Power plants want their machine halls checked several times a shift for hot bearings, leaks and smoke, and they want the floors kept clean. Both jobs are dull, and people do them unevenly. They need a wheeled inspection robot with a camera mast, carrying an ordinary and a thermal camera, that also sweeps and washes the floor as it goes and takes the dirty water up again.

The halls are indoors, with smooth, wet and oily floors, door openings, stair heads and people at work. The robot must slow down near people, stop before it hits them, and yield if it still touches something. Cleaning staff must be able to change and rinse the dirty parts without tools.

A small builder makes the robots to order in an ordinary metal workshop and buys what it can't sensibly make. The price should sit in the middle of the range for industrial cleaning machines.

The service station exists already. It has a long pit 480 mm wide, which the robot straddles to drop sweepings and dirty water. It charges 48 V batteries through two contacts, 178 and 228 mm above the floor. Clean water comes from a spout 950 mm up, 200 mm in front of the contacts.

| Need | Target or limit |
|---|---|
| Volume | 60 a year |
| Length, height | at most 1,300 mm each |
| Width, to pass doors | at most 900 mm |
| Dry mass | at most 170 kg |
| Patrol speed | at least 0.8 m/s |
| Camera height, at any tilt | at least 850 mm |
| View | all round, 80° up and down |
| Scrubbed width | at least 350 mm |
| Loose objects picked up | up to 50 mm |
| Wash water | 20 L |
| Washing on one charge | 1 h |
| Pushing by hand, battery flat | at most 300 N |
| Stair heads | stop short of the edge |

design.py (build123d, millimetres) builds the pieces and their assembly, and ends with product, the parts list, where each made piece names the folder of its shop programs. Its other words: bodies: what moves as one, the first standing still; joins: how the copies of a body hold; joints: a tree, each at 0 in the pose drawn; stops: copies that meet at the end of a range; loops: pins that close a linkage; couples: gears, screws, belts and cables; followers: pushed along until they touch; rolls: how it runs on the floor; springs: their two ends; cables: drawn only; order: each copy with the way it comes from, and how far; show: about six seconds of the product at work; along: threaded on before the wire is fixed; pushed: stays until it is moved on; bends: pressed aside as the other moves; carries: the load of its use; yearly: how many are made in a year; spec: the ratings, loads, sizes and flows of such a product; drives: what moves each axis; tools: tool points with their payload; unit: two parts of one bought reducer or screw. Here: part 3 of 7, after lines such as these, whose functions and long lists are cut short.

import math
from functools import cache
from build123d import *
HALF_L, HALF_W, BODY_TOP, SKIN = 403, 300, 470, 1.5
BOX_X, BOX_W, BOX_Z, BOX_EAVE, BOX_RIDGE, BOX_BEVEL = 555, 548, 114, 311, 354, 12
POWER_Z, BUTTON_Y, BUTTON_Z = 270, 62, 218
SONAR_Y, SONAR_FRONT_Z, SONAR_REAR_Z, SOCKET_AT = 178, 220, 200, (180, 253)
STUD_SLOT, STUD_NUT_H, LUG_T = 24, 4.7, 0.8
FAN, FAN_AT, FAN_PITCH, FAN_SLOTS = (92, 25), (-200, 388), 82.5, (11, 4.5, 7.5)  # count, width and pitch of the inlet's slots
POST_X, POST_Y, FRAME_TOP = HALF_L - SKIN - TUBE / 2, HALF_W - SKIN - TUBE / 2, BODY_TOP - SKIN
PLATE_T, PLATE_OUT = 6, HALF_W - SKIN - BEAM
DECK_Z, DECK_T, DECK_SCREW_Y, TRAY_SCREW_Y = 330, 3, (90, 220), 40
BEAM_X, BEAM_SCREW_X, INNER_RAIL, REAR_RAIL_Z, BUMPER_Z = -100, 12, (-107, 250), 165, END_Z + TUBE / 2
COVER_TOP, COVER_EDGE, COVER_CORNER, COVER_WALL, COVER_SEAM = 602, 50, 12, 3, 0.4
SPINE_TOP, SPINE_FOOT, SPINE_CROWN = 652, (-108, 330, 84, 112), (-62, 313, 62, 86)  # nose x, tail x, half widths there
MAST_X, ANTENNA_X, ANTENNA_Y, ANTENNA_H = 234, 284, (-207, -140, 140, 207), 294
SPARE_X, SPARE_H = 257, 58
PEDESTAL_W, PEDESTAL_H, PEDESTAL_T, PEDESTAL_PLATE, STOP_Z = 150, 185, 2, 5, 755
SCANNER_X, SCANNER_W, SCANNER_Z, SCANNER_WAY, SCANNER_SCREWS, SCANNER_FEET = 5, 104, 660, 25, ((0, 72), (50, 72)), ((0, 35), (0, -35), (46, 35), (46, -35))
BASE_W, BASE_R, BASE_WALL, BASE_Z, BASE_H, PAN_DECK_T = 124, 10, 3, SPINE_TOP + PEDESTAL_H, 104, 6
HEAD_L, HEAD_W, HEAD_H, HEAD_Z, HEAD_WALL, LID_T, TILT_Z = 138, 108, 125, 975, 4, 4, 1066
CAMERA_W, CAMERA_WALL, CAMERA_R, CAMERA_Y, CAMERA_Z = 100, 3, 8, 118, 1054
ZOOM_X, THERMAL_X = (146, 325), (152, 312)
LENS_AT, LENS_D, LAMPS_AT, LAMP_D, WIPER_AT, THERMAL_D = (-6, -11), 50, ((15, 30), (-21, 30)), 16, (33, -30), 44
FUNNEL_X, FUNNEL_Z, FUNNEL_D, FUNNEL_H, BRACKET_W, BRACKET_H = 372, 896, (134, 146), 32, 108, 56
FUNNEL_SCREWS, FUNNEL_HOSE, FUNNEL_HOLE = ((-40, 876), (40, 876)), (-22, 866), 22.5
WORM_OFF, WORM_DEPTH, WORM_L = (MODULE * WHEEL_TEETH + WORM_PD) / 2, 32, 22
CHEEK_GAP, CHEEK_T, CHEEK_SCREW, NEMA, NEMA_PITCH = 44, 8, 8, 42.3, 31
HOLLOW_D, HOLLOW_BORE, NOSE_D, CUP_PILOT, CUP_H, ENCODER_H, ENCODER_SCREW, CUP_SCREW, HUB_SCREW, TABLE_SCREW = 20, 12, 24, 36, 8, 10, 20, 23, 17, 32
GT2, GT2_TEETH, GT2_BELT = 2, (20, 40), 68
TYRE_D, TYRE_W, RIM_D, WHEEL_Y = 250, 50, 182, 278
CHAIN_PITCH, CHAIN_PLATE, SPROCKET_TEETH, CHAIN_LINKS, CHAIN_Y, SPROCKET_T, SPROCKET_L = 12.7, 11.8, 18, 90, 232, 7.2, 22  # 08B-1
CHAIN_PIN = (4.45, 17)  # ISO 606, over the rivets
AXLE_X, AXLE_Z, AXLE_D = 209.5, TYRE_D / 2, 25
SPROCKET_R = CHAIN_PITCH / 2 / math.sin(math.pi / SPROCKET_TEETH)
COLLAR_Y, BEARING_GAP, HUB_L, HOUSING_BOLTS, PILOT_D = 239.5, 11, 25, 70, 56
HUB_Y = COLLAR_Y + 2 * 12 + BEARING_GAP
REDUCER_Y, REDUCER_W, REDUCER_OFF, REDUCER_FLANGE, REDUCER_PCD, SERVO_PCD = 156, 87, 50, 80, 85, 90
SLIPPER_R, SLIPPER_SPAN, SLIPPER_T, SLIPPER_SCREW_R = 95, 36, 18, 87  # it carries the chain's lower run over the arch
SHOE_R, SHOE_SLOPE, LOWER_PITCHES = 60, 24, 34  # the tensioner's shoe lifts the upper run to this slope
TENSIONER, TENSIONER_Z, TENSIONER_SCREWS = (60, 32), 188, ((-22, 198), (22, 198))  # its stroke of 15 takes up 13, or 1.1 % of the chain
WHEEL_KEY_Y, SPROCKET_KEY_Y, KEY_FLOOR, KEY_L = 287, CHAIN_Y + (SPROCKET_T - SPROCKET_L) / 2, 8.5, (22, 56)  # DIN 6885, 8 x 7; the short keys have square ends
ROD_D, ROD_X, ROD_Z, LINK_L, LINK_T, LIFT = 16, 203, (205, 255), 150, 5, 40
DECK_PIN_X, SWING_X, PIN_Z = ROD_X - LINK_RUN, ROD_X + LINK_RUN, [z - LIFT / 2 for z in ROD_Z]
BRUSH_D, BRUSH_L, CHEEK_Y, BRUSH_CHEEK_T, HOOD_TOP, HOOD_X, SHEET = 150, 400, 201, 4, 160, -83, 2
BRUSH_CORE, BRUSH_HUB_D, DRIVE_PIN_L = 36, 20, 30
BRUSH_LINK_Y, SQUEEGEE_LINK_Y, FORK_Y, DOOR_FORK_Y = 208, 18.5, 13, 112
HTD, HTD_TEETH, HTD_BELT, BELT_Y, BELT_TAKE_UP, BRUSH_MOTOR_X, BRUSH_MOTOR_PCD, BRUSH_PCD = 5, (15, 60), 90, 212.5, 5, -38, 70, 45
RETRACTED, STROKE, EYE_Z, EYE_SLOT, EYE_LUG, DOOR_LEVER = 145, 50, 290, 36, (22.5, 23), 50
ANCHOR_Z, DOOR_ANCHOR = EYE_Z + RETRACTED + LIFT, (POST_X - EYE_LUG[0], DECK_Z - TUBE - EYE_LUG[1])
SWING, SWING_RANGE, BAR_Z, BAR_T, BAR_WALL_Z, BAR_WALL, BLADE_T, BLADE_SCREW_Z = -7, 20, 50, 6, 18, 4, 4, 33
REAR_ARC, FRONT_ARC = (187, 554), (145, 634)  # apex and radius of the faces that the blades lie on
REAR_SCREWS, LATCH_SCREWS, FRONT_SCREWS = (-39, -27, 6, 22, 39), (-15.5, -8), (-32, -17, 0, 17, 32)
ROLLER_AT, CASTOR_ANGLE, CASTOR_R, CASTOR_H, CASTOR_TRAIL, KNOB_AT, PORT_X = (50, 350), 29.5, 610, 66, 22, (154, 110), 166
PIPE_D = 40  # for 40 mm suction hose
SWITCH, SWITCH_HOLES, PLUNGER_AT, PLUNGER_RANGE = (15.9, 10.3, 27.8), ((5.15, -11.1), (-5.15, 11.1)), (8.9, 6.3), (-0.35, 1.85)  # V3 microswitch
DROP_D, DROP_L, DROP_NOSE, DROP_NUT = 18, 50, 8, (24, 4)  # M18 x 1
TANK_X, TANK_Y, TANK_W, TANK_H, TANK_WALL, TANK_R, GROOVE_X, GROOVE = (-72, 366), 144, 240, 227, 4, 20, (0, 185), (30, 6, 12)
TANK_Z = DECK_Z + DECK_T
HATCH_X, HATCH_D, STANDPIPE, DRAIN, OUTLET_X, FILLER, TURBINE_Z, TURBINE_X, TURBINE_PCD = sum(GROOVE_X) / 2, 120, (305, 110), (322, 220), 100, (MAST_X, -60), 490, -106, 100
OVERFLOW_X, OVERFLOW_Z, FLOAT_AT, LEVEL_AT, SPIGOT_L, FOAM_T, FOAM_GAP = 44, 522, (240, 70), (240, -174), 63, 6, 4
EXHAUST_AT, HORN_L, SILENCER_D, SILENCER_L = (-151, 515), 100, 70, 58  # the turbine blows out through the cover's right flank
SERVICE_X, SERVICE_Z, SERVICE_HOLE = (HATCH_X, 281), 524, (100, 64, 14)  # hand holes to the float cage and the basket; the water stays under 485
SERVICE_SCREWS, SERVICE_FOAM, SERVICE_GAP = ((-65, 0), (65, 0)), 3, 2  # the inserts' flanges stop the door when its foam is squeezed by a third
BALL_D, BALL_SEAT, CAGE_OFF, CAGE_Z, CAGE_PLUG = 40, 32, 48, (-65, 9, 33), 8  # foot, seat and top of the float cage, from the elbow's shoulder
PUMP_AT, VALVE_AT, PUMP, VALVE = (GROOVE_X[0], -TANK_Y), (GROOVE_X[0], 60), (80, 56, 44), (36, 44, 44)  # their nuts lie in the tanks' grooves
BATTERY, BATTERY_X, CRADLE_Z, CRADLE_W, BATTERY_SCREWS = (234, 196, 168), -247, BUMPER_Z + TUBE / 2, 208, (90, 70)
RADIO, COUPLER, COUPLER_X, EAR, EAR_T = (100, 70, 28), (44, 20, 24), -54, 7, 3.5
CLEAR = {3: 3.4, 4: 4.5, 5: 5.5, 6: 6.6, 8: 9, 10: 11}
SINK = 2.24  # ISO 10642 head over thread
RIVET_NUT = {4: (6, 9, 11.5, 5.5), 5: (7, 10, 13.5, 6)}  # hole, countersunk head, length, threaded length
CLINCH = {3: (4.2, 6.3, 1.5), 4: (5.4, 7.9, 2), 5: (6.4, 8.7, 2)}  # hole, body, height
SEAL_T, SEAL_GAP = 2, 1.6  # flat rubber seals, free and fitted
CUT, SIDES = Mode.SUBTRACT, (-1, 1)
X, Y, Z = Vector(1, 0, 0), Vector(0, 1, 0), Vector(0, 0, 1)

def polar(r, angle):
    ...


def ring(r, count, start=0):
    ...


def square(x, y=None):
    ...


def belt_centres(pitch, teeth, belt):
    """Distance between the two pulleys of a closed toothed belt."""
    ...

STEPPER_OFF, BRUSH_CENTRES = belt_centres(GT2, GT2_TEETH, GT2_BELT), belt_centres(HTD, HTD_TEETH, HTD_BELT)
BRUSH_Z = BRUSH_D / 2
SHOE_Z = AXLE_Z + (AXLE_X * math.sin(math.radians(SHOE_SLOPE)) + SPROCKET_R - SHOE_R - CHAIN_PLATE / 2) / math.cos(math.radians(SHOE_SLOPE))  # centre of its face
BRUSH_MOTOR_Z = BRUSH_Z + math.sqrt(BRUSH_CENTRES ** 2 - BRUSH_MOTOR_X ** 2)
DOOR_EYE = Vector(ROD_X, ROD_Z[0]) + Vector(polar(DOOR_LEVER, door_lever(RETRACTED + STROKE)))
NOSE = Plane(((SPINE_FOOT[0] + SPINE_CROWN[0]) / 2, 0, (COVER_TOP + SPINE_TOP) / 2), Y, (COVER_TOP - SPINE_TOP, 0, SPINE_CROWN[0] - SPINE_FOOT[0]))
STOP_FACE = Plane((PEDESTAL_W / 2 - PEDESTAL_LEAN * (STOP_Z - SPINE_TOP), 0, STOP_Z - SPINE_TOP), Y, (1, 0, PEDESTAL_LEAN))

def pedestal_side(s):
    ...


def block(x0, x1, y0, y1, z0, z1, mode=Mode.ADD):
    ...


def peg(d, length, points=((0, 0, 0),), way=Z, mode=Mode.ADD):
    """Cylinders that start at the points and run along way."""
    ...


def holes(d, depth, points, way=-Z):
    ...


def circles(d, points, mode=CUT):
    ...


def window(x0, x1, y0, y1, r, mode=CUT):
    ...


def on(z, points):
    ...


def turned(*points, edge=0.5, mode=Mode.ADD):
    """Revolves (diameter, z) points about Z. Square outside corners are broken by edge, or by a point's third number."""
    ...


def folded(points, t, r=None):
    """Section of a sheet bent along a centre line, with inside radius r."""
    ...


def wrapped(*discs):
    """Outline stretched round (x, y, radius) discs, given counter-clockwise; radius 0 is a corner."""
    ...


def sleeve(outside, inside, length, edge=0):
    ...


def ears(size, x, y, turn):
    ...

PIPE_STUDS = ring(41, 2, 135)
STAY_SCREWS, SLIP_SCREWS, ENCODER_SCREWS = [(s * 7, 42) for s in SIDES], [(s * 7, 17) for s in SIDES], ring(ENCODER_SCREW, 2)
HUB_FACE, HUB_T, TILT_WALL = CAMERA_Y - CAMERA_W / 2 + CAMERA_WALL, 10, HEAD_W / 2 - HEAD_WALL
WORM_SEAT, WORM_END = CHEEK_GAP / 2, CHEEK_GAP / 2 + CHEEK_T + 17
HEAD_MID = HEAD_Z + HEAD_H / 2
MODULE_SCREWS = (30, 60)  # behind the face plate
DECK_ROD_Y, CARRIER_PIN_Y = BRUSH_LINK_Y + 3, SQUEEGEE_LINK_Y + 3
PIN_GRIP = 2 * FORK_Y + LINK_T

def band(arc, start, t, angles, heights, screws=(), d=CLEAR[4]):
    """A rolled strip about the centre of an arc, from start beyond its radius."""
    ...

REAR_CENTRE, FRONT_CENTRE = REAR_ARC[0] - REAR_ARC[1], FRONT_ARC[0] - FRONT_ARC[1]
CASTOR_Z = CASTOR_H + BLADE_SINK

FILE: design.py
@cache
def make_float_cage():
    (foot, seat, top), wall, outside = CAGE_Z, 2, BALL_D + 6
    with BuildPart() as cage:  # the turbine draws through the slots and the seat, which the ball shuts when water lifts it
        for inset, mode in ((0, Mode.ADD), (wall, CUT)):
            with BuildSketch(Plane.XY.offset(seat + inset)):
                add(wrapped(*[(0, y, outside / 2 + 4 - inset) for y in (0, CAGE_OFF)]))
            extrude(amount=top - seat - 2 * inset, mode=mode)
        peg(outside, seat)
        peg(outside, seat - foot, [(0, CAGE_OFF, foot)])
        holes(PIPE_D - 1, seat + wall, [(0, 0, 0)], Z)
        holes(BALL_D + 1, seat - foot, [(0, CAGE_OFF, foot)], Z)
        holes(BALL_SEAT, wall, [(0, CAGE_OFF, seat)], Z)
        with BuildSketch(Plane((0, CAGE_OFF, foot + CAGE_PLUG + 1))):
            with PolarLocations(BALL_D / 2 + 1.5, 18):
                Rectangle(4, 4)
        extrude(amount=seat - foot - CAGE_PLUG - 4, mode=CUT)
    return cage.part


STRAP_TOP = TANK_Z + TANK_H - GROOVE[1] + FOAM_GAP


@cache
def make_strap_pad():
    with BuildPart() as pad:
        with BuildSketch():
            RectangleRounded(25, 180, 2)
        extrude(amount=FOAM_T)
    return pad.part


@cache
def make_tank_strap():
    top, leg, foot = STRAP_TOP + SHEET / 2, TANK_Y + TANK_W / 2 + 2, BODY_TOP + SHEET / 2
    with BuildPart() as strap:
        with BuildSketch(Plane.YZ):
            add(folded([(-POST_Y - 8, foot), (-leg, foot), (-leg, top), (leg, top), (leg, foot), (POST_Y + 8, foot)], SHEET))
        extrude(amount=12.5, both=True)
        holes(CLEAR[4], SHEET, [(0, s * POST_Y, BODY_TOP) for s in SIDES], Z)
    return strap.part


PIPE_Z, ELBOW_Z, PIPE_MOUTH = (280, 550), 255, 34
PIPE_MOUTH_Z = SERVICE_Z - PIPE_Z[0]


@cache
def make_standpipe():
    with BuildPart() as pipe:  # the mouth throws the water into the basket
        add(sleeve(PIPE_D, PIPE_D - 3, PIPE_Z[1] - PIPE_Z[0]))
        holes(PIPE_MOUTH, PIPE_D, [(0, 0, PIPE_MOUTH_Z)], X)
    return pipe.part


@cache
def make_standpipe_cap():
    with BuildPart() as cap:
        peg(PIPE_D - 1, SHEET)
    return cap.part


@cache
def make_standpipe_flange():
    with BuildPart() as flange:  # it leads the hose's pull into the deck, and backs the grommet
        with BuildSketch():
            for stud in PIPE_STUDS:
                add(wrapped((0, 0, 34), (*stud, 10)))
            circles(PIPE_D + 0.2, [(0, 0)])
            circles(CLEAR[6], PIPE_STUDS)
        extrude(amount=DECK_T)
    return flange.part


@cache
def make_turbine_bracket():
    mid = TURBINE_X + DECK_T / 2
    with BuildPart() as bracket:
        with BuildSketch(Plane.XZ.offset(-TANK_Y - 90)):
            add(folded([(mid, TURBINE_Z + 50), (mid, TANK_Z + DECK_T / 2), (TANK_X[0] - 6, TANK_Z + DECK_T / 2)], DECK_T, 4))
        extrude(amount=160)
        holes(CLEAR[5], DECK_T, [(BEAM_X + BEAM_SCREW_X, y, TANK_Z) for y in DECK_SCREW_Y], Z)
        holes(42, DECK_T, [(TURBINE_X, TANK_Y, TURBINE_Z)], X)
        holes(CLEAR[5], DECK_T, [(TURBINE_X, TANK_Y + y, TURBINE_Z + z) for y, z in ring(TURBINE_PCD / 2, 4, 45)], X)
    return bracket.part


# ---------------------------------------------------------------- standard parts

KEY_SIZE = {3: 2.5, 4: 3, 5: 4, 6: 5, 8: 6, 10: 8}


def hexagon(flats, z0, z1, mode=Mode.ADD):
    with BuildSketch(Plane.XY.offset(z0)) as section:
        RegularPolygon(flats / 2, 6, major_radius=False)
    extrude(section.sketch, z1 - z0, mode=mode)


@cache
def make_cap_screw(d, length):
    head = {3: 5.5, 4: 7, 5: 8.5, 6: 10, 8: 13, 10: 16}[d]
    with BuildPart() as screw:
        turned((0, -length), (d, -length), (d, 0), (head, 0, 0), (head, d), (0, d), edge=d / 10)
        hexagon(KEY_SIZE[d], 0.45 * d, d, CUT)
    return screw.part


@cache
def make_button_screw(d, length):
    r, h, key = {3: 2.85, 4: 3.8, 5: 4.75, 6: 5.25, 8: 7}[d], 0.55 * d, {3: 2, 4: 2.5, 5: 3, 6: 4, 8: 5}[d]
    with BuildPart() as screw:
        with BuildSketch(Plane.XZ):
            with BuildLine():
                Polyline((0.62 * key, h), (0, h), (0, -length), (0.4 * d, -length), (d / 2, d / 10 - length), (d / 2, 0), (r, 0), (r, 0.15 * h))
                RadiusArc((r, 0.15 * h), (0.62 * key, h), -1.2 * r)
            make_face()
        revolve(axis=Axis.Z)
        hexagon(key, 0.4 * h, h, CUT)
    return screw.part


@cache
def make_flat_screw(d, length):
    with BuildPart() as screw:
        turned((0, -length), (d, -length), (d, (1 - SINK) * d / 2), (SINK * d, 0), (0, 0), edge=d / 10)
        hexagon({3: 2, 4: 2.5, 5: 3}[d], -0.4 * d, 0, CUT)
    return screw.part


@cache
def make_set_screw(d, length):
    with BuildPart() as screw:
        turned((0, -length), (d, -length), (d, 0, 0), (0, 0), edge=d / 10)
        hexagon(d / 2, -0.4 * length, 0, CUT)
    return screw.part


@cache
def make_nut(d, flats, height, collar=0):
    with BuildPart() as nut:
        hexagon(flats, 0, height)
        if collar:
            peg(0.92 * flats, height + collar)
        holes(d, height + collar, [(0, 0, 0)], Z)
    return nut.part


@cache
def make_rivet_nut(d):
    hole, head, length, threaded = RIVET_NUT[d]
    with BuildPart() as nut:  # without the collar that folds out behind the wall
        turned((d, -length), (hole, -length, 0.2), (hole, (hole - head) / 2), (head, 0), (d + 0.6, 0), (d + 0.6, threaded - length), (d, threaded - length), edge=0)
    return nut.part


@cache
def make_clinch_nut(d):
    shank, body, height = CLINCH[d]
    with BuildPart() as nut:
        turned((d, -0.9), (shank, -0.9), (shank, 0), (body, 0), (body, height), (d, height), edge=0)
    return nut.part


@cache
def make_clinch_stud():
    with BuildPart() as stud:  # without the ribbed head that sinks flush into the sheet
        turned((0, -15), (5, -15), (5, -DECK_T), (5.05, -DECK_T), (5.05, 0, 0), (0, 0))
    return stud.part


@cache
def make_swing_bush():
    with BuildPart() as bush:
        turned((16, -11), (18.05, -11, 0.3), (18.05, 0), (24, 0), (24, 1), (16, 1), edge=0)
    return bush.part


@cache
def make_ring(outside, inside, height):
    return sleeve(outside, inside, height)


@cache
def make_dowel(d, length):
    with BuildPart() as pin:
        turned((0, 0), (d, 0), (d, length), (0, length))
    return pin.part


@cache
def make_key(length, form):
    with BuildPart() as key:
        with BuildSketch(Plane.YZ.offset(KEY_FLOOR)):
            (SlotOverall if form == "A" else Rectangle)(length, 8, rotation=90)
        extrude(amount=7)
    return key.part


@cache
def make_clip(outside, inside, height, mouth):
    with BuildPart() as clip:
        add(sleeve(outside, inside, height))
        block(0, outside, -mouth / 2, mouth / 2, 0, height, CUT)
    return clip.part


@cache
def make_inner_ring(size):
    return sleeve(size[0] + 0.32 * (size[1] - size[0]), size[0], size[2])


@cache
def make_outer_ring(size):
    return sleeve(size[1], size[0] + 0.32 * (size[1] - size[0]) + 0.5, size[2], 0.3)


@cache
def make_lip_seal(shaft, outside, width):
    with BuildPart() as seal:
        turned((shaft, 0.3 * width), (shaft + 2, 0), (shaft + 3, 0), (shaft + 3, 0.7 * width), (outside - 2, 0.7 * width), (outside - 2, 0), (outside, 0), (outside, width), (shaft + 1.5, width), edge=0)
    return seal.part


@cache
def make_standoff():
    with BuildPart() as standoff:
        hexagon(5.5, 0, 6)
        peg(3, 5, way=-Z)
        holes(3, 5, [(0, 0, 6)])
    return standoff.part


# ---------------------------------------------------------------- bought units

@cache
def make_tyre():
    r, half, lip = TYRE_D / 2, TYRE_W / 2, RIM_D / 2
    with BuildPart() as tyre:
        with BuildSketch(Plane.XZ) as section:
            Polygon((84, -21), (lip, -21), (lip, 1 - half), (lip + 5, -half), (r, -half), (r, half), (lip + 5, half), (lip, half - 1), (lip, 21), (84, 21), align=None)
            fillet(section.vertices().group_by(Axis.X)[-1], 17)
            for z in (-6, 6):
                window(r - 2, r + 3, z - 1.25, z + 1.25, 0.5)
        revolve(axis=Axis.Z)
        for s in SIDES:  # tread blocks on the shoulders
            with PolarLocations(0, 30, 3 * s):
                with Locations(Location((r - 3.5, 0, s * (half - 6)), (0, -40 * s, 0))):
                    Box(6, 3, 22, mode=CUT)
    return tyre.part


@cache
def make_wheel_rim():
    with BuildPart() as rim:
        turned((164, -24), (RIM_D, -24), (RIM_D, -21), (168, -21), (168, 21), (RIM_D, 21), (RIM_D, 24), (164, 24), (160, 18), (160, -18), edge=0.8)
        with Locations(Location((0, 0, 8), (0, 0, 60)) * Location((81, 0, 0), (0, -70, 0))):  # valve
            Cylinder(3.5, 26, align=(Align.CENTER, Align.CENTER, Align.MIN))
        turned((168, -21), (RIM_D, -21), (RIM_D, 21), (168, 21), edge=0, mode=CUT)
    return rim.part


def keyed_bore(length):
    holes(AXLE_D + 0.03, 2 * length, [(0, 0, length)])
    block(0, 15.8, -4.02, 4.02, -length, length, CUT)


@cache
def make_wheel_centre():
    z0 = HUB_Y - WHEEL_Y
    with BuildPart() as centre:
        with BuildSketch(Plane.XY.offset(9)):
            Circle(80)
            circles(84, ring(66, 3, 60))
        extrude(amount=8)
        turned((0, z0), (32, z0), (32, z0 + 3), (40, z0 + 3), (40, 9), (62, 9), (62, 17), (46, z0 + HUB_L), (0, z0 + HUB_L), edge=0)
        keyed_bore(30)
    return centre.part


@cache
def make_sprocket():
    half = SPROCKET_T / 2
    with BuildPart() as sprocket:
        turned((0, half - SPROCKET_L), (56, half - SPROCKET_L), (56, -half), (66, -half), (78, 1.6 - half), (78, half - 1.6), (66, half), (0, half))
        with BuildSketch(Plane.XY.offset(-half)):
            with PolarLocations(SPROCKET_R, SPROCKET_TEETH):
                add(wrapped((0, 0, 4.35), (6, -7, 0), (6, 7, 0)))
        extrude(amount=SPROCKET_T, mode=CUT)
        keyed_bore(30)
        holes(6, 28, [(0, 0, -12)], X)
    return sprocket.part

def chain_half(h):
    """The rear half of the line that runs h outside the chain's pitch line: over the shoe, round the sprocket and back over the slipper."""
    shoe, slipper, axle_at = Vector(0, SHOE_Z - AXLE_Z), Vector(0, BRUSH_Z - AXLE_Z), Vector(AXLE_X, 0)
    over = SLIPPER_R + CHAIN_PLATE / 2
    slope = math.degrees(math.atan2(slipper.Y, AXLE_X) + math.asin((over + SPROCKET_R) / (axle_at - slipper).length))
    with BuildLine(mode=Mode.PRIVATE) as half:
        upper = CenterArc(shoe, SHOE_R + CHAIN_PLATE / 2 + h, 90, -SHOE_SLOPE)
        wrap = CenterArc(axle_at, SPROCKET_R + h, 90 - SHOE_SLOPE, SHOE_SLOPE - slope - 180)
        lower = CenterArc(slipper, over - h, 90 - slope, slope)
        Line(upper @ 1, wrap @ 0)
        Line(wrap @ 1, lower @ 0)
    return half.wire()


@cache
def make_chain():
    step, line = 360 / SPROCKET_TEETH, chain_half(0)
    seated = [Vector(AXLE_X, 0) + Vector(polar(SPROCKET_R, 90 - k * step)) for k in range(1, SPROCKET_TEETH // 2 + 2)]
    runs = ((CHAIN_LINKS - SPROCKET_TEETH - LOWER_PITCHES) // 2, LOWER_PITCHES // 2)
    crowns = (0, 1) if (line @ 0).Y > (line @ 1).Y else (1, 0)
    half = seated + [line @ abs(crown - k * CHAIN_PITCH / line.length) for crown, count in zip(crowns, runs) for k in range(1, count)]
    pins = [(s * p.X, p.Y) for s in SIDES for p in half] + [(0, (line @ crown).Y) for crown in crowns]
    with BuildPart() as chain:
        for z in (-7.25, 3.9):  # the link plates of each side are drawn as one band
            with BuildSketch(Plane.XY.offset(z)):
                for h, mode in ((CHAIN_PLATE / 2, Mode.ADD), (-CHAIN_PLATE / 2, CUT)):
                    rear = chain_half(h)
                    add(Face(Wire([*rear.edges(), *rear.mirror(Plane.YZ).edges()])), mode=mode)
            extrude(amount=3.35)
        peg(8.5, 7.8, on(-3.9, pins))
        peg(*CHAIN_PIN, on(-CHAIN_PIN[1] / 2, pins))
    return chain.part


@cache
def make_tensioner_case():
    width, height = TENSIONER
    with BuildPart() as case:
        with BuildSketch():
            window(-width / 2, width / 2, TENSIONER_Z, TENSIONER_Z + height, 3, Mode.ADD)
            circles(6, TENSIONER_SCREWS)
        extrude(amount=SLIPPER_T)
        block(-12.1, 12.1, TENSIONER_Z + 3, TENSIONER_Z + height, 2.9, SLIPPER_T - 2.9, CUT)
    return case.part


@cache
def make_tensioner_shoe():
    width, height = TENSIONER
    with BuildPart() as shoe:
        with BuildSketch():
            circles(2 * SHOE_R, [(0, SHOE_Z)], Mode.ADD)
            window(-width / 2, width / 2, TENSIONER_Z + height + 3, SHOE_Z + 2 * SHOE_R, 2, Mode.INTERSECT)
        extrude(amount=SLIPPER_T)
        block(-12, 12, TENSIONER_Z + 6, TENSIONER_Z + height + 3, 3, SLIPPER_T - 3)
    return shoe.part


@cache
def make_reducer_case():
    half = REDUCER_W / 2
    with BuildPart() as case:  # size 050 hypoid reducer; the pinion runs along x
        with BuildSketch():
            add(wrapped((-50, -50, 10), (50, -50, 10), (50, 74, 10), (-50, 74, 10)))
        extrude(amount=half - 6, both=True)
        peg(100, REDUCER_W, [(0, 0, -half)])
        peg(56, REDUCER_FLANGE, [(0, REDUCER_OFF, 0)], X)
        block(REDUCER_FLANGE - 10, REDUCER_FLANGE, REDUCER_OFF - 40, REDUCER_OFF + 40, -40, 40)
        holes(40.2, REDUCER_W, [(0, 0, half)])
        holes(72, 26, [(0, 0, 13)])
        holes(30, REDUCER_FLANGE + 40.2, [(REDUCER_FLANGE - 4.8, REDUCER_OFF, 0)], -X)
        holes(25, 5, [(REDUCER_FLANGE, REDUCER_OFF, 0)], -X)
        holes(70, 3.5, [(REDUCER_FLANGE, REDUCER_OFF, 0)], -X)
        holes(6, 10, [(REDUCER_FLANGE, REDUCER_OFF + y, z) for y, z in ring(SERVO_PCD / 2, 4, 45)], -X)
        for s in SIDES:
            holes(8, 13, on(s * half, ring(REDUCER_PCD / 2, 4, 45)), Z * -s)
    return case.part


@cache
def make_reducer_output():
    with BuildPart() as output:
        peg(40, 92, [(0, 0, -46)])
        peg(70, 25.8, [(0, 0, -12.9)])
        keyed_bore(50)
    return output.part


@cache
def make_reducer_pinion():
    with BuildPart() as pinion:  # z points from the flange to the motor
        peg(29.8, REDUCER_FLANGE + 40, [(0, 0, -4.9)], -Z)
        holes(19.02, 32, [(0, 0, -4.9)])
        block(0, 12, -3.02, 3.02, -37, 0, CUT)
    return pinion.part


def motor_stack(side, z0, z1, corner):
    with BuildSketch(Plane.XY.offset(z0)) as section:
        Rectangle(side, side)
        chamfer(section.vertices(), corner)
    extrude(section.sketch, z1 - z0)


@cache
def make_servo_stator():
    with BuildPart() as stator:
        motor_stack(80, 0, 8, 3)
        motor_stack(80, 8, 125, 25)
        peg(69.9, 3, way=-Z)
        holes(CLEAR[6], 8, on(8, ring(SERVO_PCD / 2, 4, 45)))
        holes(19.2, 128, [(0, 0, 125)])
        holes(41, 90, [(0, 0, 110)])
    return stator.part


@cache
def make_servo_rotor():
    with BuildPart() as rotor:
        peg(19, 159, [(0, 0, -35)])
        peg(40, 89.8, [(0, 0, 20.1)])
        block(0, 11.8, -3, 3, -32, -8)
    return rotor.part


@cache
def make_servo_brake():
    with BuildPart() as brake:
        peg(76, 40, [(0, 0, 125)])
    return brake.part


@cache
def make_servo_encoder():
    with BuildPart() as encoder:
        turned((0, 165), (64, 165, 0), (64, 190), (0, 190), edge=3)
    return encoder.part


GT2_FORM, HTD_FORM = (0.25, 0.38, 0.7, 0.62, 0.3), (0.57, 1.17, 1.95, 1.55, 0.8)  # land, back, tooth depth, half widths at root and tip
GT2_DRIVE, HTD_DRIVE = (GT2, GT2_TEETH, GT2_BELT, GT2_FORM, 6), (HTD, HTD_TEETH, HTD_BELT, HTD_FORM, 9)


def belt_point(drive, s, h):
    """The point that lies s along the pitch line, clockwise from the top of the small pulley, and h outside it."""
    pitch, teeth, count = drive[:3]
    c, (r1, r2) = belt_centres(pitch, teeth, count), (n * pitch / math.tau for n in teeth)
    a = math.asin((r1 - r2) / c)
    run, wrap = c * math.cos(a), r2 * (math.pi - 2 * a)
    if s < run:
        return (r1 + h) * math.sin(a) + s * math.cos(a), (r1 + h) * math.cos(a) - s * math.sin(a)
    if s < run + wrap:
        t = math.pi / 2 - a - (s - run) / r2
        return c + (r2 + h) * math.cos(t), (r2 + h) * math.sin(t)
    s -= run + wrap
    if s < run:
        return c + (r2 + h) * math.sin(a) - s * math.cos(a), -(r2 + h) * math.cos(a) - s * math.sin(a)
    t = a - math.pi / 2 - (s - run) / r1
    return (r1 + h) * math.cos(t), (r1 + h) * math.sin(t)


@cache
def make_belt(drive):
    pitch, teeth, count, (land, back, depth, root, tip), width = drive
    tooth = [(-root, -land), (-tip, -land - depth), (tip, -land - depth), (root, -land)]
    with BuildPart() as belt:
        with BuildSketch():
            add(wrapped(*[(x, 0, n * pitch / math.tau + back) for x, n in zip((0, belt_centres(pitch, teeth, count)), teeth)]))
            Polygon(*[belt_point(drive, (k + 0.5) * pitch + u, h) for k in range(count) for u, h in tooth], align=None, mode=CUT)
        extrude(amount=width / 2, both=True)
    return belt.part


@cache
def make_pulley(drive, large, bore, hub, screw, screw_angle):
    pitch, teeth, count, (land, back, depth, root, tip), width = drive
    r, half = teeth[large] * pitch / math.tau - land - 0.02, width / 2 + 0.5
    x, y = belt_point(drive, (count // 2 - 4.5 if large else count - 0.5) * pitch, 0)
    first = math.degrees(math.atan2(y, x - large * belt_centres(pitch, teeth, count)))
    with BuildPart() as pulley:
        with BuildSketch():
            Circle(r)
            with PolarLocations(r, teeth[large], first):
                Polygon((0.2, root + 0.15), (-depth - 0.1, tip + 0.15), (-depth - 0.1, -tip - 0.15), (0.2, -root - 0.15), align=None, mode=CUT)
        extrude(amount=half, both=True)
        peg(2 * r + 4, 1, [(0, 0, half), (0, 0, -half - 1)])
        if hub:
            peg(16, hub, [(0, 0, -half - 1)], -Z)
        holes(bore + 0.02, 40, [(0, 0, 20)])
        holes(screw, r + 8, [(0, 0, -half - 1 - hub / 2 if hub else 0)], Vector(polar(1, screw_angle)))
    return pulley.part


@cache
def make_stepper_case():
    with BuildPart() as case:
        motor_stack(NEMA, -40, 0, 4.5)
        peg(22, 2)
        holes(5.2, 10, [(0, 0, 2)])
        holes(22.4, 26, [(0, 0, -7)])
        holes(3, 4.5, on(0, square(NEMA_PITCH / 2)))
    return case.part


@cache
def make_stepper_rotor():
    with BuildPart() as rotor:
        peg(5, 32, [(0, 0, -8)])
        peg(22, 25.8, [(0, 0, -7.1)], -Z)
        block(-3, 3, 2, 3, 9, 24, CUT)
    return rotor.part


@cache
def make_encoder_case():
    with BuildPart() as case:
        turned((25, 0), (46, 0), (46, ENCODER_H - 0.5), (46, ENCODER_H), (25, ENCODER_H), (25, 6), (34, 6), (34, 4), (25, 4), edge=0)
        holes(3.2, ENCODER_H, on(ENCODER_H, ENCODER_SCREWS))
        holes(33, 0.5, [(0, 0, 0)], Z)
    return case.part


@cache
def make_encoder_disc():
    with BuildPart() as disc:
        turned((HOLLOW_D, 0), (23.5, 0), (23.5, 4.2), (33.6, 4.2), (33.6, 5.8), (23.5, 5.8), (23.5, ENCODER_H), (HOLLOW_D, ENCODER_H), edge=0)
    return disc.part


@cache
def make_slip_ring_stator():
    with BuildPart() as stator:
        with BuildSketch():
            add(wrapped((0, 0, 10), *[(*p, 4) for p in SLIP_SCREWS[::-1]]))
            circles(3, SLIP_SCREWS)
        extrude(amount=3)
        peg(20, 23, way=-Z)
        holes(8.2, 6, [(0, 0, 3)])
        holes(11.2, 15, [(0, 0, -3)])
    return stator.part


@cache
def make_slip_ring_rotor():
    with BuildPart() as rotor:
        turned((0, -17.9), (11, -17.9), (11, -3.1), (8, -3.1), (8, 3.1), (HOLLOW_BORE - 0.2, 3.1), (HOLLOW_BORE - 0.2, 14), (0, 14), edge=0.3)
    return rotor.part


def camera_module(lens, body, length, drop):
    with BuildPart() as module:
        peg(lens, 20, [(1, 0, 0)], X)
        block(20, length, -body / 2, body / 2, -body / 2, body / 2)
        block(22, 68, -10, 10, -drop, 0)
        holes(3, 8, [(x, 0, -drop) for x in MODULE_SCREWS], Z)
    return module.part


FLOOR_DROP = CAMERA_W / 2 - CAMERA_WALL


@cache
def make_zoom_module():
    return camera_module(46, 50, 100, FLOOR_DROP + LENS_AT[1])


@cache
def make_thermal_module():
    return camera_module(38, 44, 72, FLOOR_DROP)


@cache
def make_window(d):
    with BuildPart() as glass:
        peg(d, LID_T)
    return glass.part


@cache
def make_camera_lamp():
    with BuildPart() as lamp:
        turned((0, -12), (20, -12), (20, 0), (LAMP_D, 0), (LAMP_D, LID_T), (0, LID_T))
    return lamp.part


@cache
def make_wiper_motor():
    with BuildPart() as motor:
        with BuildSketch():  # the case of the crank, the rocker and the park switch
            add(wrapped((0, 0, 8), (0, 24, 11)))
        extrude(amount=-12)
        peg(16, 28, [(0, 24, -12)], -Z)
        peg(8, LID_T)
        holes(3.1, LID_T + 6, [(0, 0, LID_T)])
        holes(6.2, 4, [(0, 0, -6)])
    return motor.part


@cache
def make_wiper_shaft():
    with BuildPart() as shaft:
        turned((0, -9.9), (6, -9.9), (6, -6.1), (3, -6.1), (3, 11), (0, 11), edge=0.2)
    return shaft.part


@cache
def make_wiper_arm():
    with BuildPart() as arm:
        peg(11, 6, [(0, 0, 5)])
        block(-4, 4, 0, 64, 8, 11)
        holes(3, 6, [(0, 0, 11)])
    return arm.part


@cache
def make_wiper_blade():
    with BuildPart() as blade:
        block(-1, 1, 16, 64, LID_T - 0.4, 8)
    return blade.part


@cache
def make_breather():
    with BuildPart() as vent:
        turned((2.5, -5), (5, -5), (5, 0), (9.5, 0), (9.5, 2.8, 0.8), (0, 2.8), (0, 1.8), (2.5, 1.8), edge=0)
        holes(1, 10, [(-5, 0, 1)], X)
    return vent.part


@cache
def make_blanking_plug():
    with BuildPart() as plug:
        turned((0, -6), (9.5, -6), (11.5, -CAMERA_WALL), (10.4, -CAMERA_WALL), (10.4, 0), (13, 0, 0), (13, 1.2), (0, 1.2))
    return plug.part


@cache
def make_scanner_body():
    half = SCANNER_W / 2
    with BuildPart() as body:
        with BuildSketch() as outline:
            add(wrapped((-4, 0, half), (53, 4 - half, 4), (53, half - 4, 4)))
        extrude(amount=88)
        for z, height, depth in ((0, 5, 2), (65, 1, 0.6)):  # the foot, and the seam under the lid
            with BuildSketch(Plane.XY.offset(z)):
                add(outline.sketch)
                offset(amount=-depth, mode=CUT)
            extrude(amount=height, mode=CUT)
        block(-60, -54.5, -7, 7, 66, 86, CUT)  # display
        block(-60, -55, -12, 12, 26, 56, CUT)  # lamps and socket
        for s in SIDES:
            holes(5, 8, [(x, s * half, z) for x, z in SCANNER_SCREWS], Y * -s)
    return body.part


@cache
def make_scanner_hood():
    with BuildPart() as hood:
        turned((0, 88), (100, 88), (100, 92), (74, 95), (96, 124), (98, 126), (98, 143), (92, 147), (0, 147), edge=0)
    return hood.part


@cache
def make_antenna_base():
    with BuildPart() as base:
        turned((0, -14), (16, -14), (16, 0), (25, 0), (25, 3), (15, 3), (15, 20), (21, 24), (21, 52), (18, 52), (18, 64), (0, 64))
    return base.part


@cache
def make_antenna_rod():
    with BuildPart() as radome:
        turned((18.1, 52), (24, 52), (24, ANTENNA_H, 1.5), (0, ANTENNA_H), (0, ANTENNA_H - 3), (18.1, ANTENNA_H - 3))
    return radome.part


@cache
def make_antenna_plug():
    with BuildPart() as plug:  # origin at the end of the bulkhead's thread; the lead leaves along -x
        turned((0, -20), (14, -20), (14, -8), (20, -8), (20, 6), (16, 6, 0), (16, 0), (0, 0))
        peg(6, 18, [(0, 0, -15)], -X)
    return plug.part


@cache
def make_spare_bulkhead():
    with BuildPart() as bulkhead:
        turned((0, -14), (16, -14), (16, 0), (22, 0), (22, 3), (16, 3), (16, 14), (20, 14), (20, SPARE_H, 1.5), (0, SPARE_H))
    return bulkhead.part


def fitting(thread, behind, *front):
    """A part that a nut holds in a panel hole: z = 0 is the panel's face."""
    turned((0, -behind), (thread, -behind), (thread, 0), *front, edge=0.8)


@cache
def make_status_lamp():
    with BuildPart() as lamp:
        fitting(22, 20, (56, 0, 0), (56, 7), (0, 7))
        with BuildSketch(Plane.XZ):
            with BuildLine():
                Polyline((6, 24), (0, 24), (0, 7), (26, 7))
                RadiusArc((26, 7), (6, 24), -32)
            make_face()
        revolve(axis=Axis.Z)
        turned((5, 24), (12, 24, 0), (12, 26), (5, 26))  # the sounder's mouth
    return lamp.part


@cache
def make_stop_button():
    with BuildPart() as button:
        fitting(22, 42, (28, 0), (28, 5), (20, 5), (20, 10), (32, 10), (32, 18), (24, 21), (0, 22))
    return button.part


@cache
def make_power_button():
    with BuildPart() as button:
        fitting(30, 30, (36, 0, 0), (36, 2), (30, 4), (26, 4, 0), (26, 3), (25, 3), (25, 4, 0), (0, 4))
    return button.part


@cache
def make_reset_button():
    with BuildPart() as button:
        fitting(22, 30, (28, 0, 0), (28, 2), (23, 4), (18, 4, 0), (18, 3), (17, 3), (17, 5, 0), (0, 5))
    return button.part


@cache
def make_key_switch():
    with BuildPart() as switch:
        fitting(22, 30, (28, 0, 0), (28, 3), (20, 7), (0, 7))
        block(-7, 7, -1.2, 1.2, 7, 22)
    return switch.part


@cache
def make_charging_socket():
    with BuildPart() as socket:
        fitting(30, 26, (37, 0, 0), (37, 3), (34, 3), (34, 9, 2), (0, 9))
    return socket.part


@cache
def make_sonar():
    with BuildPart() as sonar:
        turned((0, -34), (30, -34), (30, 20, 2), (21, 20, 0), (21, 17), (15, 17), (15, 21), (0, 21))
    return sonar.part


@cache
def make_drop_sensor():
    with BuildPart() as sensor:  # z = 0 is the bracket's face; the window lies back in its nose
        turned((0, DROP_NOSE - DROP_L), (DROP_D, DROP_NOSE - DROP_L), (DROP_D, DROP_NOSE), (14, DROP_NOSE, 0), (14, DROP_NOSE - 1), (0, DROP_NOSE - 1))
    return sensor.part


@cache
def make_speaker():
    with BuildPart() as speaker:
        turned((0, 10), (56, 0), (66, 0), (66, 3), (34, 15), (34, 27), (0, 27), edge=0)
    return speaker.part


@cache
def make_fan():
    side, depth = FAN
    with BuildPart() as fan:
        with BuildSketch():
            RectangleRounded(side, side, 5)
            Circle(side / 2 - 2, mode=CUT)
            Circle(17)
            with PolarLocations(side / 4, 7):
                Rectangle(side / 2 - 2, 3)
            circles(CLEAR[4], square(FAN_PITCH / 2))
        extrude(amount=depth)
    return fan.part


@cache
def make_funnel_drain():
    with BuildPart() as drain:
        turned((0, -42), (22, -42), (22, 0), (34, 0, 0), (34, 1), (28, 2), (16, 2, 0), (16, -38), (0, -38))
        holes(12, 12, [(0, 0, FUNNEL_HOSE[1] - FUNNEL_Z - SKIN - SEAL_GAP)], -X)
    return drain.part


@cache
def make_unit(size, mounts=(), ports=(), screw=4):
    """An electric unit in a ribbed case with an ear at each end; its ports take 10 mm push-in tube."""
    length, width, height = size
    with BuildPart() as unit:
        block(-length / 2, length / 2, -width / 2, width / 2, 0, height)
        fillet(unit.edges().filter_by(Axis.Z), 2)
        block(-length / 2 - 2 * EAR, length / 2 + 2 * EAR, 3 - width / 2, width / 2 - 3, 0, EAR_T)
        for k in range(1, height // 12):
            for s in SIDES:
                block(8 - length / 2, length / 2 - 8, s * (width / 2 - 2), s * width / 2, 12 * k - 2, 12 * k + 2, CUT)
        holes(CLEAR[screw], EAR_T, on(EAR_T, ears(size, 0, 0, 0)))
        if mounts:
            holes(4, 7, on(height, mounts))
        for point, way in ports:
            peg(18, 14, [Vector(point) - Vector(way) * 2], Vector(way))
            holes(10, 12, [point], Vector(way))
    return unit.part


PUMP_PORTS = (((0, PUMP[1] / 2, 17), (0, 1, 0)), ((PUMP[0] / 2, -13, 25), (1, 0, 0)))
VALVE_PORTS = (((-VALVE[0] / 2, -13, 25), (-1, 0, 0)), ((0, 0, VALVE[2]), (0, 0, 1)))


@cache
def make_spray_elbow():
    with BuildPart() as elbow:  # origin at the floor of the socket that takes the stem
        peg(18, 34, [(0, 0, -17)])
        peg(17, 26, [(0, 0, 8)], X)
        holes(10, 17, [(0, 0, 0)])
        holes(8, 12, [(0, 0, 0)], Z)
        holes(8, 26, [(0, 0, 8)], X)
        holes(10, 17, [(26, 0, 8)], -X)
    return elbow.part


@cache
def make_battery():
    length, width, height = BATTERY
    with BuildPart() as battery:
        block(-length / 2, length / 2, -width / 2, width / 2, 0, height)
        fillet(battery.edges().filter_by(Axis.Z), 6)
        block(-88, -50, width / 2, width / 2 + 2, height - 48, height - 8)  # socket
        block(-length / 2, 20 - length / 2, -45, 45, height - 50, height - 25, CUT)  # grip
        block(6 - length / 2, 20 - length / 2, -45, 45, height - 25, height - 8, CUT)
        holes(6, 12, on(0, square(*BATTERY_SCREWS)), Z)
    return battery.part


@cache
def make_bumper_switch():
    with BuildPart() as switch:
        Box(*SWITCH)
        holes(3.1, SWITCH[1], [(x, -SWITCH[1] / 2, z) for x, z in SWITCH_HOLES], Y)
        holes(3.1, SWITCH[0] / 2, [(4, 0, PLUNGER_AT[1])], X)
        holes(5.1, 1 + PLUNGER_RANGE[1] - PLUNGER_RANGE[0], [(3 + PLUNGER_RANGE[0], 0, PLUNGER_AT[1])], X)
    return switch.part


@cache
def make_switch_plunger():
    with BuildPart() as plunger:  # held in by the flag until the bumper is struck
        peg(5, 1, [(3, 0, PLUNGER_AT[1])], X)
        peg(3, PLUNGER_AT[0] - 3, [(3, 0, PLUNGER_AT[1])], X)
    return plunger.part


@cache
def make_actuator_case():
    with BuildPart() as case:  # origin at the rear pin, which runs along y
        with BuildSketch(Plane.XZ):
            add(wrapped((0, 0, 10), (10, 13, 0), (-10, 13, 0)))
            circles(6.2, [(0, 0)])
        extrude(amount=10.3, both=True)
        with BuildSketch(Plane.XY.offset(13)):
            add(wrapped((-38, 0, 20), (0, 0, 19)))
        extrude(amount=27)
        peg(33, RETRACTED - 28 - 40, [(0, 0, 40)])
        peg(38, 58, [(-38, 0, 40)])
        holes(20.1, RETRACTED, [(0, 0, 40)], Z)
        holes(26.1, STROKE + 8, [(0, 0, 40)], Z)
    return case.part


@cache
def make_actuator_rod():
    with BuildPart() as ram:  # origin at the front pin
        turned((0, 40 - RETRACTED), (26, 40 - RETRACTED), (26, 48 - RETRACTED), (20, 48 - RETRACTED), (20, 9, 2), (0, 9))
        holes(6.2, 20, [(0, -10, 0)], Y)
    return ram.part


@cache
def make_roller_brush():
    half = BRUSH_L / 2
    with BuildPart() as brush:
        with BuildSketch():
            with PolarLocations(BRUSH_D / 4, 12):
                Rectangle(BRUSH_D / 2, 5)
            Circle(BRUSH_D / 2, mode=Mode.INTERSECT)
            Circle(BRUSH_CORE / 2)
        extrude(amount=half, both=True)
        for s in SIDES:
            holes(62, half - CHEEK_Y + 14, [(0, 0, s * half)], Z * -s)
            holes(BRUSH_HUB_D + 0.1, 40, [(0, 0, s * half)], Z * -s)
            block(-DRIVE_PIN_L / 2 - 0.5, DRIVE_PIN_L / 2 + 0.5, -2.6, 2.6, s * half, s * (half - 35), CUT)
    return brush.part


@cache
def make_brush_stator():
    with BuildPart() as stator:
        motor_stack(60, -115, 0, 4)
        peg(50, 3)
        holes(10.2, 20, [(0, 0, 3)])
        holes(31, 80, [(0, 0, -15)])
        holes(4, 8, on(0, ring(BRUSH_MOTOR_PCD / 2, 4, 45)))
    return stator.part


@cache
def make_brush_rotor():
    with BuildPart() as rotor:
        peg(10, 34, [(0, 0, -16)])
        peg(30, 79.8, [(0, 0, -15.1)], -Z)
        block(4.5, 6, -5, 5, 6, 18, CUT)
    return rotor.part


@cache
def make_castor_head():
    with BuildPart() as head:
        turned((0, -8.4), (17, -8.4), (17, -6.4), (12, -6.4), (12, -4), (36, -4), (36, 0, 1.5), (8, 0), (8, 15), (0, 15))
    return head.part


@cache
def make_castor_fork():
    axle_at = (CASTOR_TRAIL, 25 - CASTOR_H)
    with BuildPart() as fork:
        peg(36, 2, [(0, 0, -6.2)])
        for y in (-12, 12):
            with BuildSketch(Plane.XZ.offset(y)):
                add(wrapped((12, -5, 0), (-12, -5, 0), (*axle_at, 7.8)))
            extrude(amount=1, both=True)
        peg(6, 26, [(axle_at[0], -13, axle_at[1])], Y)
        for s in SIDES:
            peg(10, 2.4, [(axle_at[0], s * 13, axle_at[1])], Y * s)
        holes(12.2, 3, [(0, 0, -4)])
    return fork.part


@cache
def make_castor_wheel():
    with BuildPart() as wheel:
        turned((6.2, -10.8), (14, -10.8), (14, -5), (37, -5), (37, -9), (50, -9, 3), (50, 9, 3), (37, 9), (37, 5), (14, 5), (14, 10.8), (6.2, 10.8))
    return wheel.part


@cache
def make_guide_roller():
    with BuildPart() as roller:
        turned((8.1, 0.2), (18, 0.2), (18, 8), (76, 8, 3), (76, 25, 3), (22, 25), (22, 24.8, 0), (8.1, 24.8))
    return roller.part


@cache
def make_shoulder_screw():
    with BuildPart() as screw:
        turned((0, -11), (6, -11), (6, 0), (8, 0, 0), (8, 25), (13, 25, 0), (13, 30.5), (0, 30.5))
        hexagon(4, 27, 30.5, CUT)
    return screw.part


@cache
def make_star_knob(stud):
    with BuildPart() as knob:
        turned((0, -stud), (6, -stud), (6, 0), (18, 0), (18, 12), (40, 14), (40, 23), (34, 25), (0, 25))
        holes(12, 15, on(25, ring(22, 6)))
    return knob.part


@cache
def make_strap_latch():
    with BuildPart() as latch:
        band(REAR_ARC, BLADE_T + SKIN, 2, (-16.5, -7), (24, 42), LATCH_SCREWS)
        band(REAR_ARC, BLADE_T + SKIN + 2, 6, (-14.5, -10.5), (26, 40))
        band(REAR_ARC, BLADE_T + SKIN + 2, 3, (-10.5, -9), (30, 36))
    return latch.part


@cache
def make_grommet(hole, bore, wall):
    with BuildPart() as grommet:  # the bore is drawn free: what passes through squeezes the rubber against the hole
        turned((bore, -wall - 5), (hole - 1, -wall - 5), (hole + 2.5, -wall), (hole, -wall), (hole, 0), (hole + 9, 0), (hole + 9, 3), (bore, 3))
    return grommet.part


@cache
def make_twin_grommet():
    with BuildPart() as grommet:
        add(make_grommet(22, 5, 6))
        holes(3.5, 14, [(7, 0, 3)])
    return grommet.part


@cache
def make_hose_clip():
    with BuildPart() as clip:
        add(sleeve(47, 45.6, 9))
        block(23, 28, -9, 9, 0, 9)
        block(26, 28, 0, 26, 1, 8)  # the lever that opens it by hand
    return clip.part


@cache
def make_hatch():
    with BuildPart() as hatch:
        turned((0, 2), (HATCH_D - 8, 2), (HATCH_D - 8, -14), (HATCH_D - 1, -14), (HATCH_D + 5, -TANK_WALL), (HATCH_D + 3, -TANK_WALL), (HATCH_D + 3, 0),
               (HATCH_D + 14, 0), (HATCH_D + 14, 5), (0, 5), edge=1)
        block(-40, 40, -3, 3, 5, 17)
    return hatch.part


@cache
def make_strainer():
    with BuildPart() as strainer:
        turned((11, -12), (16, -12), (16, 3), (26, 3), (26, 30), (0, 30), (0, 26), (11, 26))
        holes(10, 13, [(0, 0, 20)], -X)
    return strainer.part


@cache
def make_float_switch():
    with BuildPart() as switch:
        turned((0, -87), (15.5, -87), (15.5, -62), (6, -62), (6, -12), (16, -12), (16, 3), (24, 3), (24, 12), (0, 12))
    return switch.part


@cache
def make_level_switch():
    with BuildPart() as switch:  # one float for full, one for empty
        turned((0, -200), (6, -200), (6, -12), (16, -12), (16, 3), (24, 3), (24, 12), (0, 12))
        peg(15.5, 25, [(0, 0, -200), (0, 0, -65)])
    return switch.part


@cache
def make_float_ball():
    with BuildPart() as ball:
        Sphere(BALL_D / 2)
    return ball.part


@cache
def make_cage_plug():
    with BuildPart() as plug:
        turned((0, -2), (BALL_D + 6, -2), (BALL_D + 6, 0), (BALL_D + 2, 0), (BALL_D + 2, CAGE_PLUG, 1), (0, CAGE_PLUG))
    return plug.part


@cache
def make_drain_valve():
    with BuildPart() as valve:
        block(-22, 22, -22, 22, 0, 44)
        block(-20, 20, 22, 60, 4, 44)
        peg(30, 11, way=-Z)
        peg(25, 62)
        holes(20, 76, [(0, 0, 62)])
    return valve.part


ELBOW_REACH = 45


@cache
def make_suction_elbow():
    r = PIPE_Z[0] - ELBOW_Z
    with BuildPart() as elbow:
        with BuildSketch():
            Circle(23)
            Circle(17.5, mode=CUT)
        revolve(axis=Axis((r, 0, 0), -Y), revolution_arc=90)
        peg(46, 25)
        holes(PIPE_D - 1, 25, [(0, 0, 25)])
        peg(PIPE_D, ELBOW_REACH - r, [(r, 0, -r)], X)
        holes(35, ELBOW_REACH - r, [(r, 0, -r)], X)
    return elbow.part


@cache
def make_turbine():
    horn = Vector(0, EXHAUST_AT[1] - TURBINE_Z, EXHAUST_AT[0] - TURBINE_X)
    with BuildPart() as turbine:
        turned((0, -130), (96, -130, 4), (96, -68), (140, -68, 2), (140, 0, 4), (PIPE_D, 0), (PIPE_D, SPIGOT_L), (35, SPIGOT_L), (35, -20), (0, -20))
        holes(5, 10, on(0, ring(TURBINE_PCD / 2, 4, 45)))
        peg(PIPE_D, HORN_L, [horn], X)  # discharge horn
        holes(35, 40, [horn + X * HORN_L], -X)
    return turbine.part


@cache
def make_silencer():
    with BuildPart() as silencer:  # origin at the horn's mouth; the foam pad in it is not drawn
        turned((PIPE_D - 0.5, -25), (46, -25), (46, 2), (SILENCER_D, 14), (SILENCER_D, SILENCER_L), (0, SILENCER_L), (0, SILENCER_L - 3), (SILENCER_D - 5, SILENCER_L - 3),
               (SILENCER_D - 5, 15), (35, 2), (35, 0), (PIPE_D - 0.5, 0), edge=0)
        holes(9, 3, on(SILENCER_L, [(0, 0)] + ring(13, 7) + ring(26, 14)))
    return silencer.part


@cache
def make_tank_insert():
    hole = RIVET_NUT[5][0]
    with BuildPart() as nut:  # without the collar that folds out behind the wall
        turned((0, -15), (hole, -15), (hole, 0), (11, 0, 0), (11, SERVICE_GAP), (5, SERVICE_GAP), (5, -10), (0, -10), edge=0.3)
    return nut.part


@cache
def make_thumb_screw(d, length):
    head, height = {4: (16, 3.5), 5: (20, 4)}[d]
    with BuildPart() as screw:
        turned((0, -length), (d, -length), (d, 0), (head, 0), (head, height), (0, height))
    return screw.part


@cache
def make_ring_lug():
    with BuildPart() as lug:
        with BuildSketch():
            add(wrapped((0, 0, 5), (11, 0, 2)))
            circles(5.3, [(0, 0)])
        extrude(amount=LUG_T)
        peg(6, 13, [(8, 0, 3.5)], X)  # the crimped barrel in its sleeve
    return lug.part


# ---------------------------------------------------------------- where each copy stands

def at(x, y, z, way=Z, across=None):
    """A place whose z axis points along way, and whose x axis along across."""
    return Plane((x, y, z), x_dir=across, z_dir=way).location if across else Plane((x, y, z), z_dir=way).location


def upright(y, t, x=0, z=0, turn=0):
    """For a flat piece that is drawn in the xz plane: centred on y."""
    return at(x, y + t / 2, z, -Y, X) * Rot(0, 0, turn)


def crosswise(x, y, z, length):
    """For a sleeve that lies along y, centred on y."""
    return at(x, y - length / 2, z, Y)


def within(frames, points, way=Z, across=None):
    return [frame * at(*p, way, across) for frame in frames for p in points]


HOME = Location()
CORNERS = [(x, s) for x in (-AXLE_X, AXLE_X) for s in SIDES]  # front left, front right, rear left, rear right
HUBS = [at(x, 0, AXLE_Z, Y * s, Z) for x, s in CORNERS]
REDUCERS = [at(-AXLE_X, s * REDUCER_Y, AXLE_Z, -Y, Z) for s in SIDES]
SERVOS = [at(-AXLE_X - REDUCER_OFF, s * REDUCER_Y, AXLE_Z + REDUCER_FLANGE) for s in SIDES]
PAN, TILT = at(MAST_X, 0, BASE_Z + BASE_H, Z, -Y), at(MAST_X, TILT_WALL, TILT_Z, Y, -X)
DRIVES = [PAN, TILT]
WORMS = within(DRIVES, [(0, -WORM_OFF, -WORM_DEPTH)], X, -Y)
STEPPERS = within(DRIVES, [(WORM_SEAT, -WORM_OFF, -WORM_DEPTH - STEPPER_OFF)], X, Z)
GT2_BELTS = [frame * Pos(0, 0, CHEEK_T + 12.5) for frame in STEPPERS]
BOARDS = within(DRIVES, [(-WORM_SEAT - CHEEK_T, -WORM_OFF, -WORM_DEPTH)], -X, -Y)
CUPS = [at(MAST_X, s * TILT_WALL, TILT_Z, Y * s, -X) for s in SIDES]
CAMERA_HUBS = [at(MAST_X, s * HUB_FACE, TILT_Z, Y * s, -X) for s in SIDES]
HEAD_LIDS = [at(MAST_X + s * (HEAD_L / 2 - LID_T), 0, HEAD_MID, X * s, Y * s) for s in SIDES]
FACES = [at(span[0] + LID_T, s * CAMERA_Y, CAMERA_Z, -X, -Y) for s, span in zip(SIDES, (ZOOM_X, THERMAL_X))]
BACKS = [at(span[1] - LID_T, s * CAMERA_Y, CAMERA_Z, X, Y) for s, span in zip(SIDES, (ZOOM_X, THERMAL_X))]
MODULES = [Pos(ZOOM_X[0] + LID_T, LENS_AT[0] - CAMERA_Y, CAMERA_Z + LENS_AT[1]), Pos(THERMAL_X[0] + LID_T, CAMERA_Y, CAMERA_Z)]
WIPER = FACES[0] * Pos(-WIPER_AT[0], WIPER_AT[1], 0)
PEDESTAL, SCANNER = Pos(MAST_X, 0, SPINE_TOP), Pos(SCANNER_X, 0, SCANNER_Z)
FRONT, BACK = at(-HALF_L, 0, 0, -X, -Y), at(BOX_X, 0, 0, X, Y)
SONARS = within([FRONT], [(s * SONAR_Y, SONAR_FRONT_Z, 0) for s in SIDES]) + within([BACK], [(s * SONAR_Y, SONAR_REAR_Z, 0) for s in SIDES])
POWER, SOCKET = FRONT * Pos(0, POWER_Z, 0), BACK * Pos(*SOCKET_AT, 0)
KEY_SWITCH, RESET = (FRONT * Pos(s * BUTTON_Y, BUTTON_Z, 0) for s in SIDES)

STOP, LAMP, FUNNEL = PEDESTAL * STOP_FACE.location, NOSE.location, Pos(FUNNEL_X, 0, FUNNEL_Z)
PEDESTAL_DOOR = PEDESTAL * pedestal_side(1).location
ANTENNAS, SPARE = [Pos(ANTENNA_X, y, COVER_TOP) for y in ANTENNA_Y], Pos(SPARE_X, ANTENNA_Y[2], COVER_TOP)
FAN_PLACE, COUPLER_PLACE = at(FAN_AT[0], HALF_W - SKIN, FAN_AT[1], -Y, X), PEDESTAL * at(COUPLER_X, 0, PEDESTAL_PLATE, Z, Y)
BRUSH_WAY = Vector(-BRUSH_MOTOR_X, 0, BRUSH_Z - BRUSH_MOTOR_Z).normalized()
BRUSH_ENDS = [at(0, s * CHEEK_Y, BRUSH_Z, Y * -s, X * s) for s in SIDES]
BRUSH_HUBS = [at(0, s * CHEEK_Y, BRUSH_Z, Y * -s, BRUSH_WAY) for s in SIDES]
BRUSH_MOTOR, HTD_BELT_AT = at(BRUSH_MOTOR_X, -CHEEK_Y, BRUSH_MOTOR_Z, -Y, X), at(BRUSH_MOTOR_X, -BELT_Y, BRUSH_MOTOR_Z, -Y, BRUSH_WAY)
DOOR_WAY = Vector(DOOR_EYE.X - DOOR_ANCHOR[0], 0, DOOR_EYE.Y - DOOR_ANCHOR[1]).normalized()
ANCHORS = [(DECK_PIN_X, 0, ANCHOR_Z), (SWING_X, 0, ANCHOR_Z), (DOOR_ANCHOR[0], -DOOR_FORK_Y, DOOR_ANCHOR[1])]  # brush, squeegee, door
EYES = [(DECK_PIN_X, 0, EYE_Z), (SWING_X, 0, EYE_Z), (DOOR_EYE.X, -DOOR_FORK_Y, DOOR_EYE.Y)]
ACTUATORS = [at(*p, way, way.cross(Y)) for p, way in zip(ANCHORS, (-Z, -Z, DOOR_WAY))]
EYE_PINS = [at(x, y - PIN_GRIP / 2, z, -Y, X) for x, y, z in ANCHORS + EYES]
LINK_MIDS = [((ROD_X + x) / 2, z - LIFT / 4) for x in (DECK_PIN_X, SWING_X) for z in ROD_Z]
ROD_ENDS = [at(x, s * y, z, Y * s) for x, y, heights in ((ROD_X, PLATE_OUT, ROD_Z), (DECK_PIN_X, DECK_ROD_Y, PIN_Z), (SWING_X, CARRIER_PIN_Y, PIN_Z)) for z in heights for s in SIDES]
CARRIER = Pos(SWING_X, 0, 0)
BAR = CARRIER * Rot(0, 0, SWING)
REAR_BAND, FRONT_BAND = BAR * Pos(REAR_CENTRE, 0, 0), BAR * Pos(FRONT_CENTRE, 0, 0)
CASTOR_BRACKETS = [REAR_BAND * Rot(0, 0, s * CASTOR_ANGLE) * Pos(CASTOR_R, 0, 0) for s in SIDES]
CASTORS = [Pos(place.position + Z * CASTOR_Z) for place in CASTOR_BRACKETS]
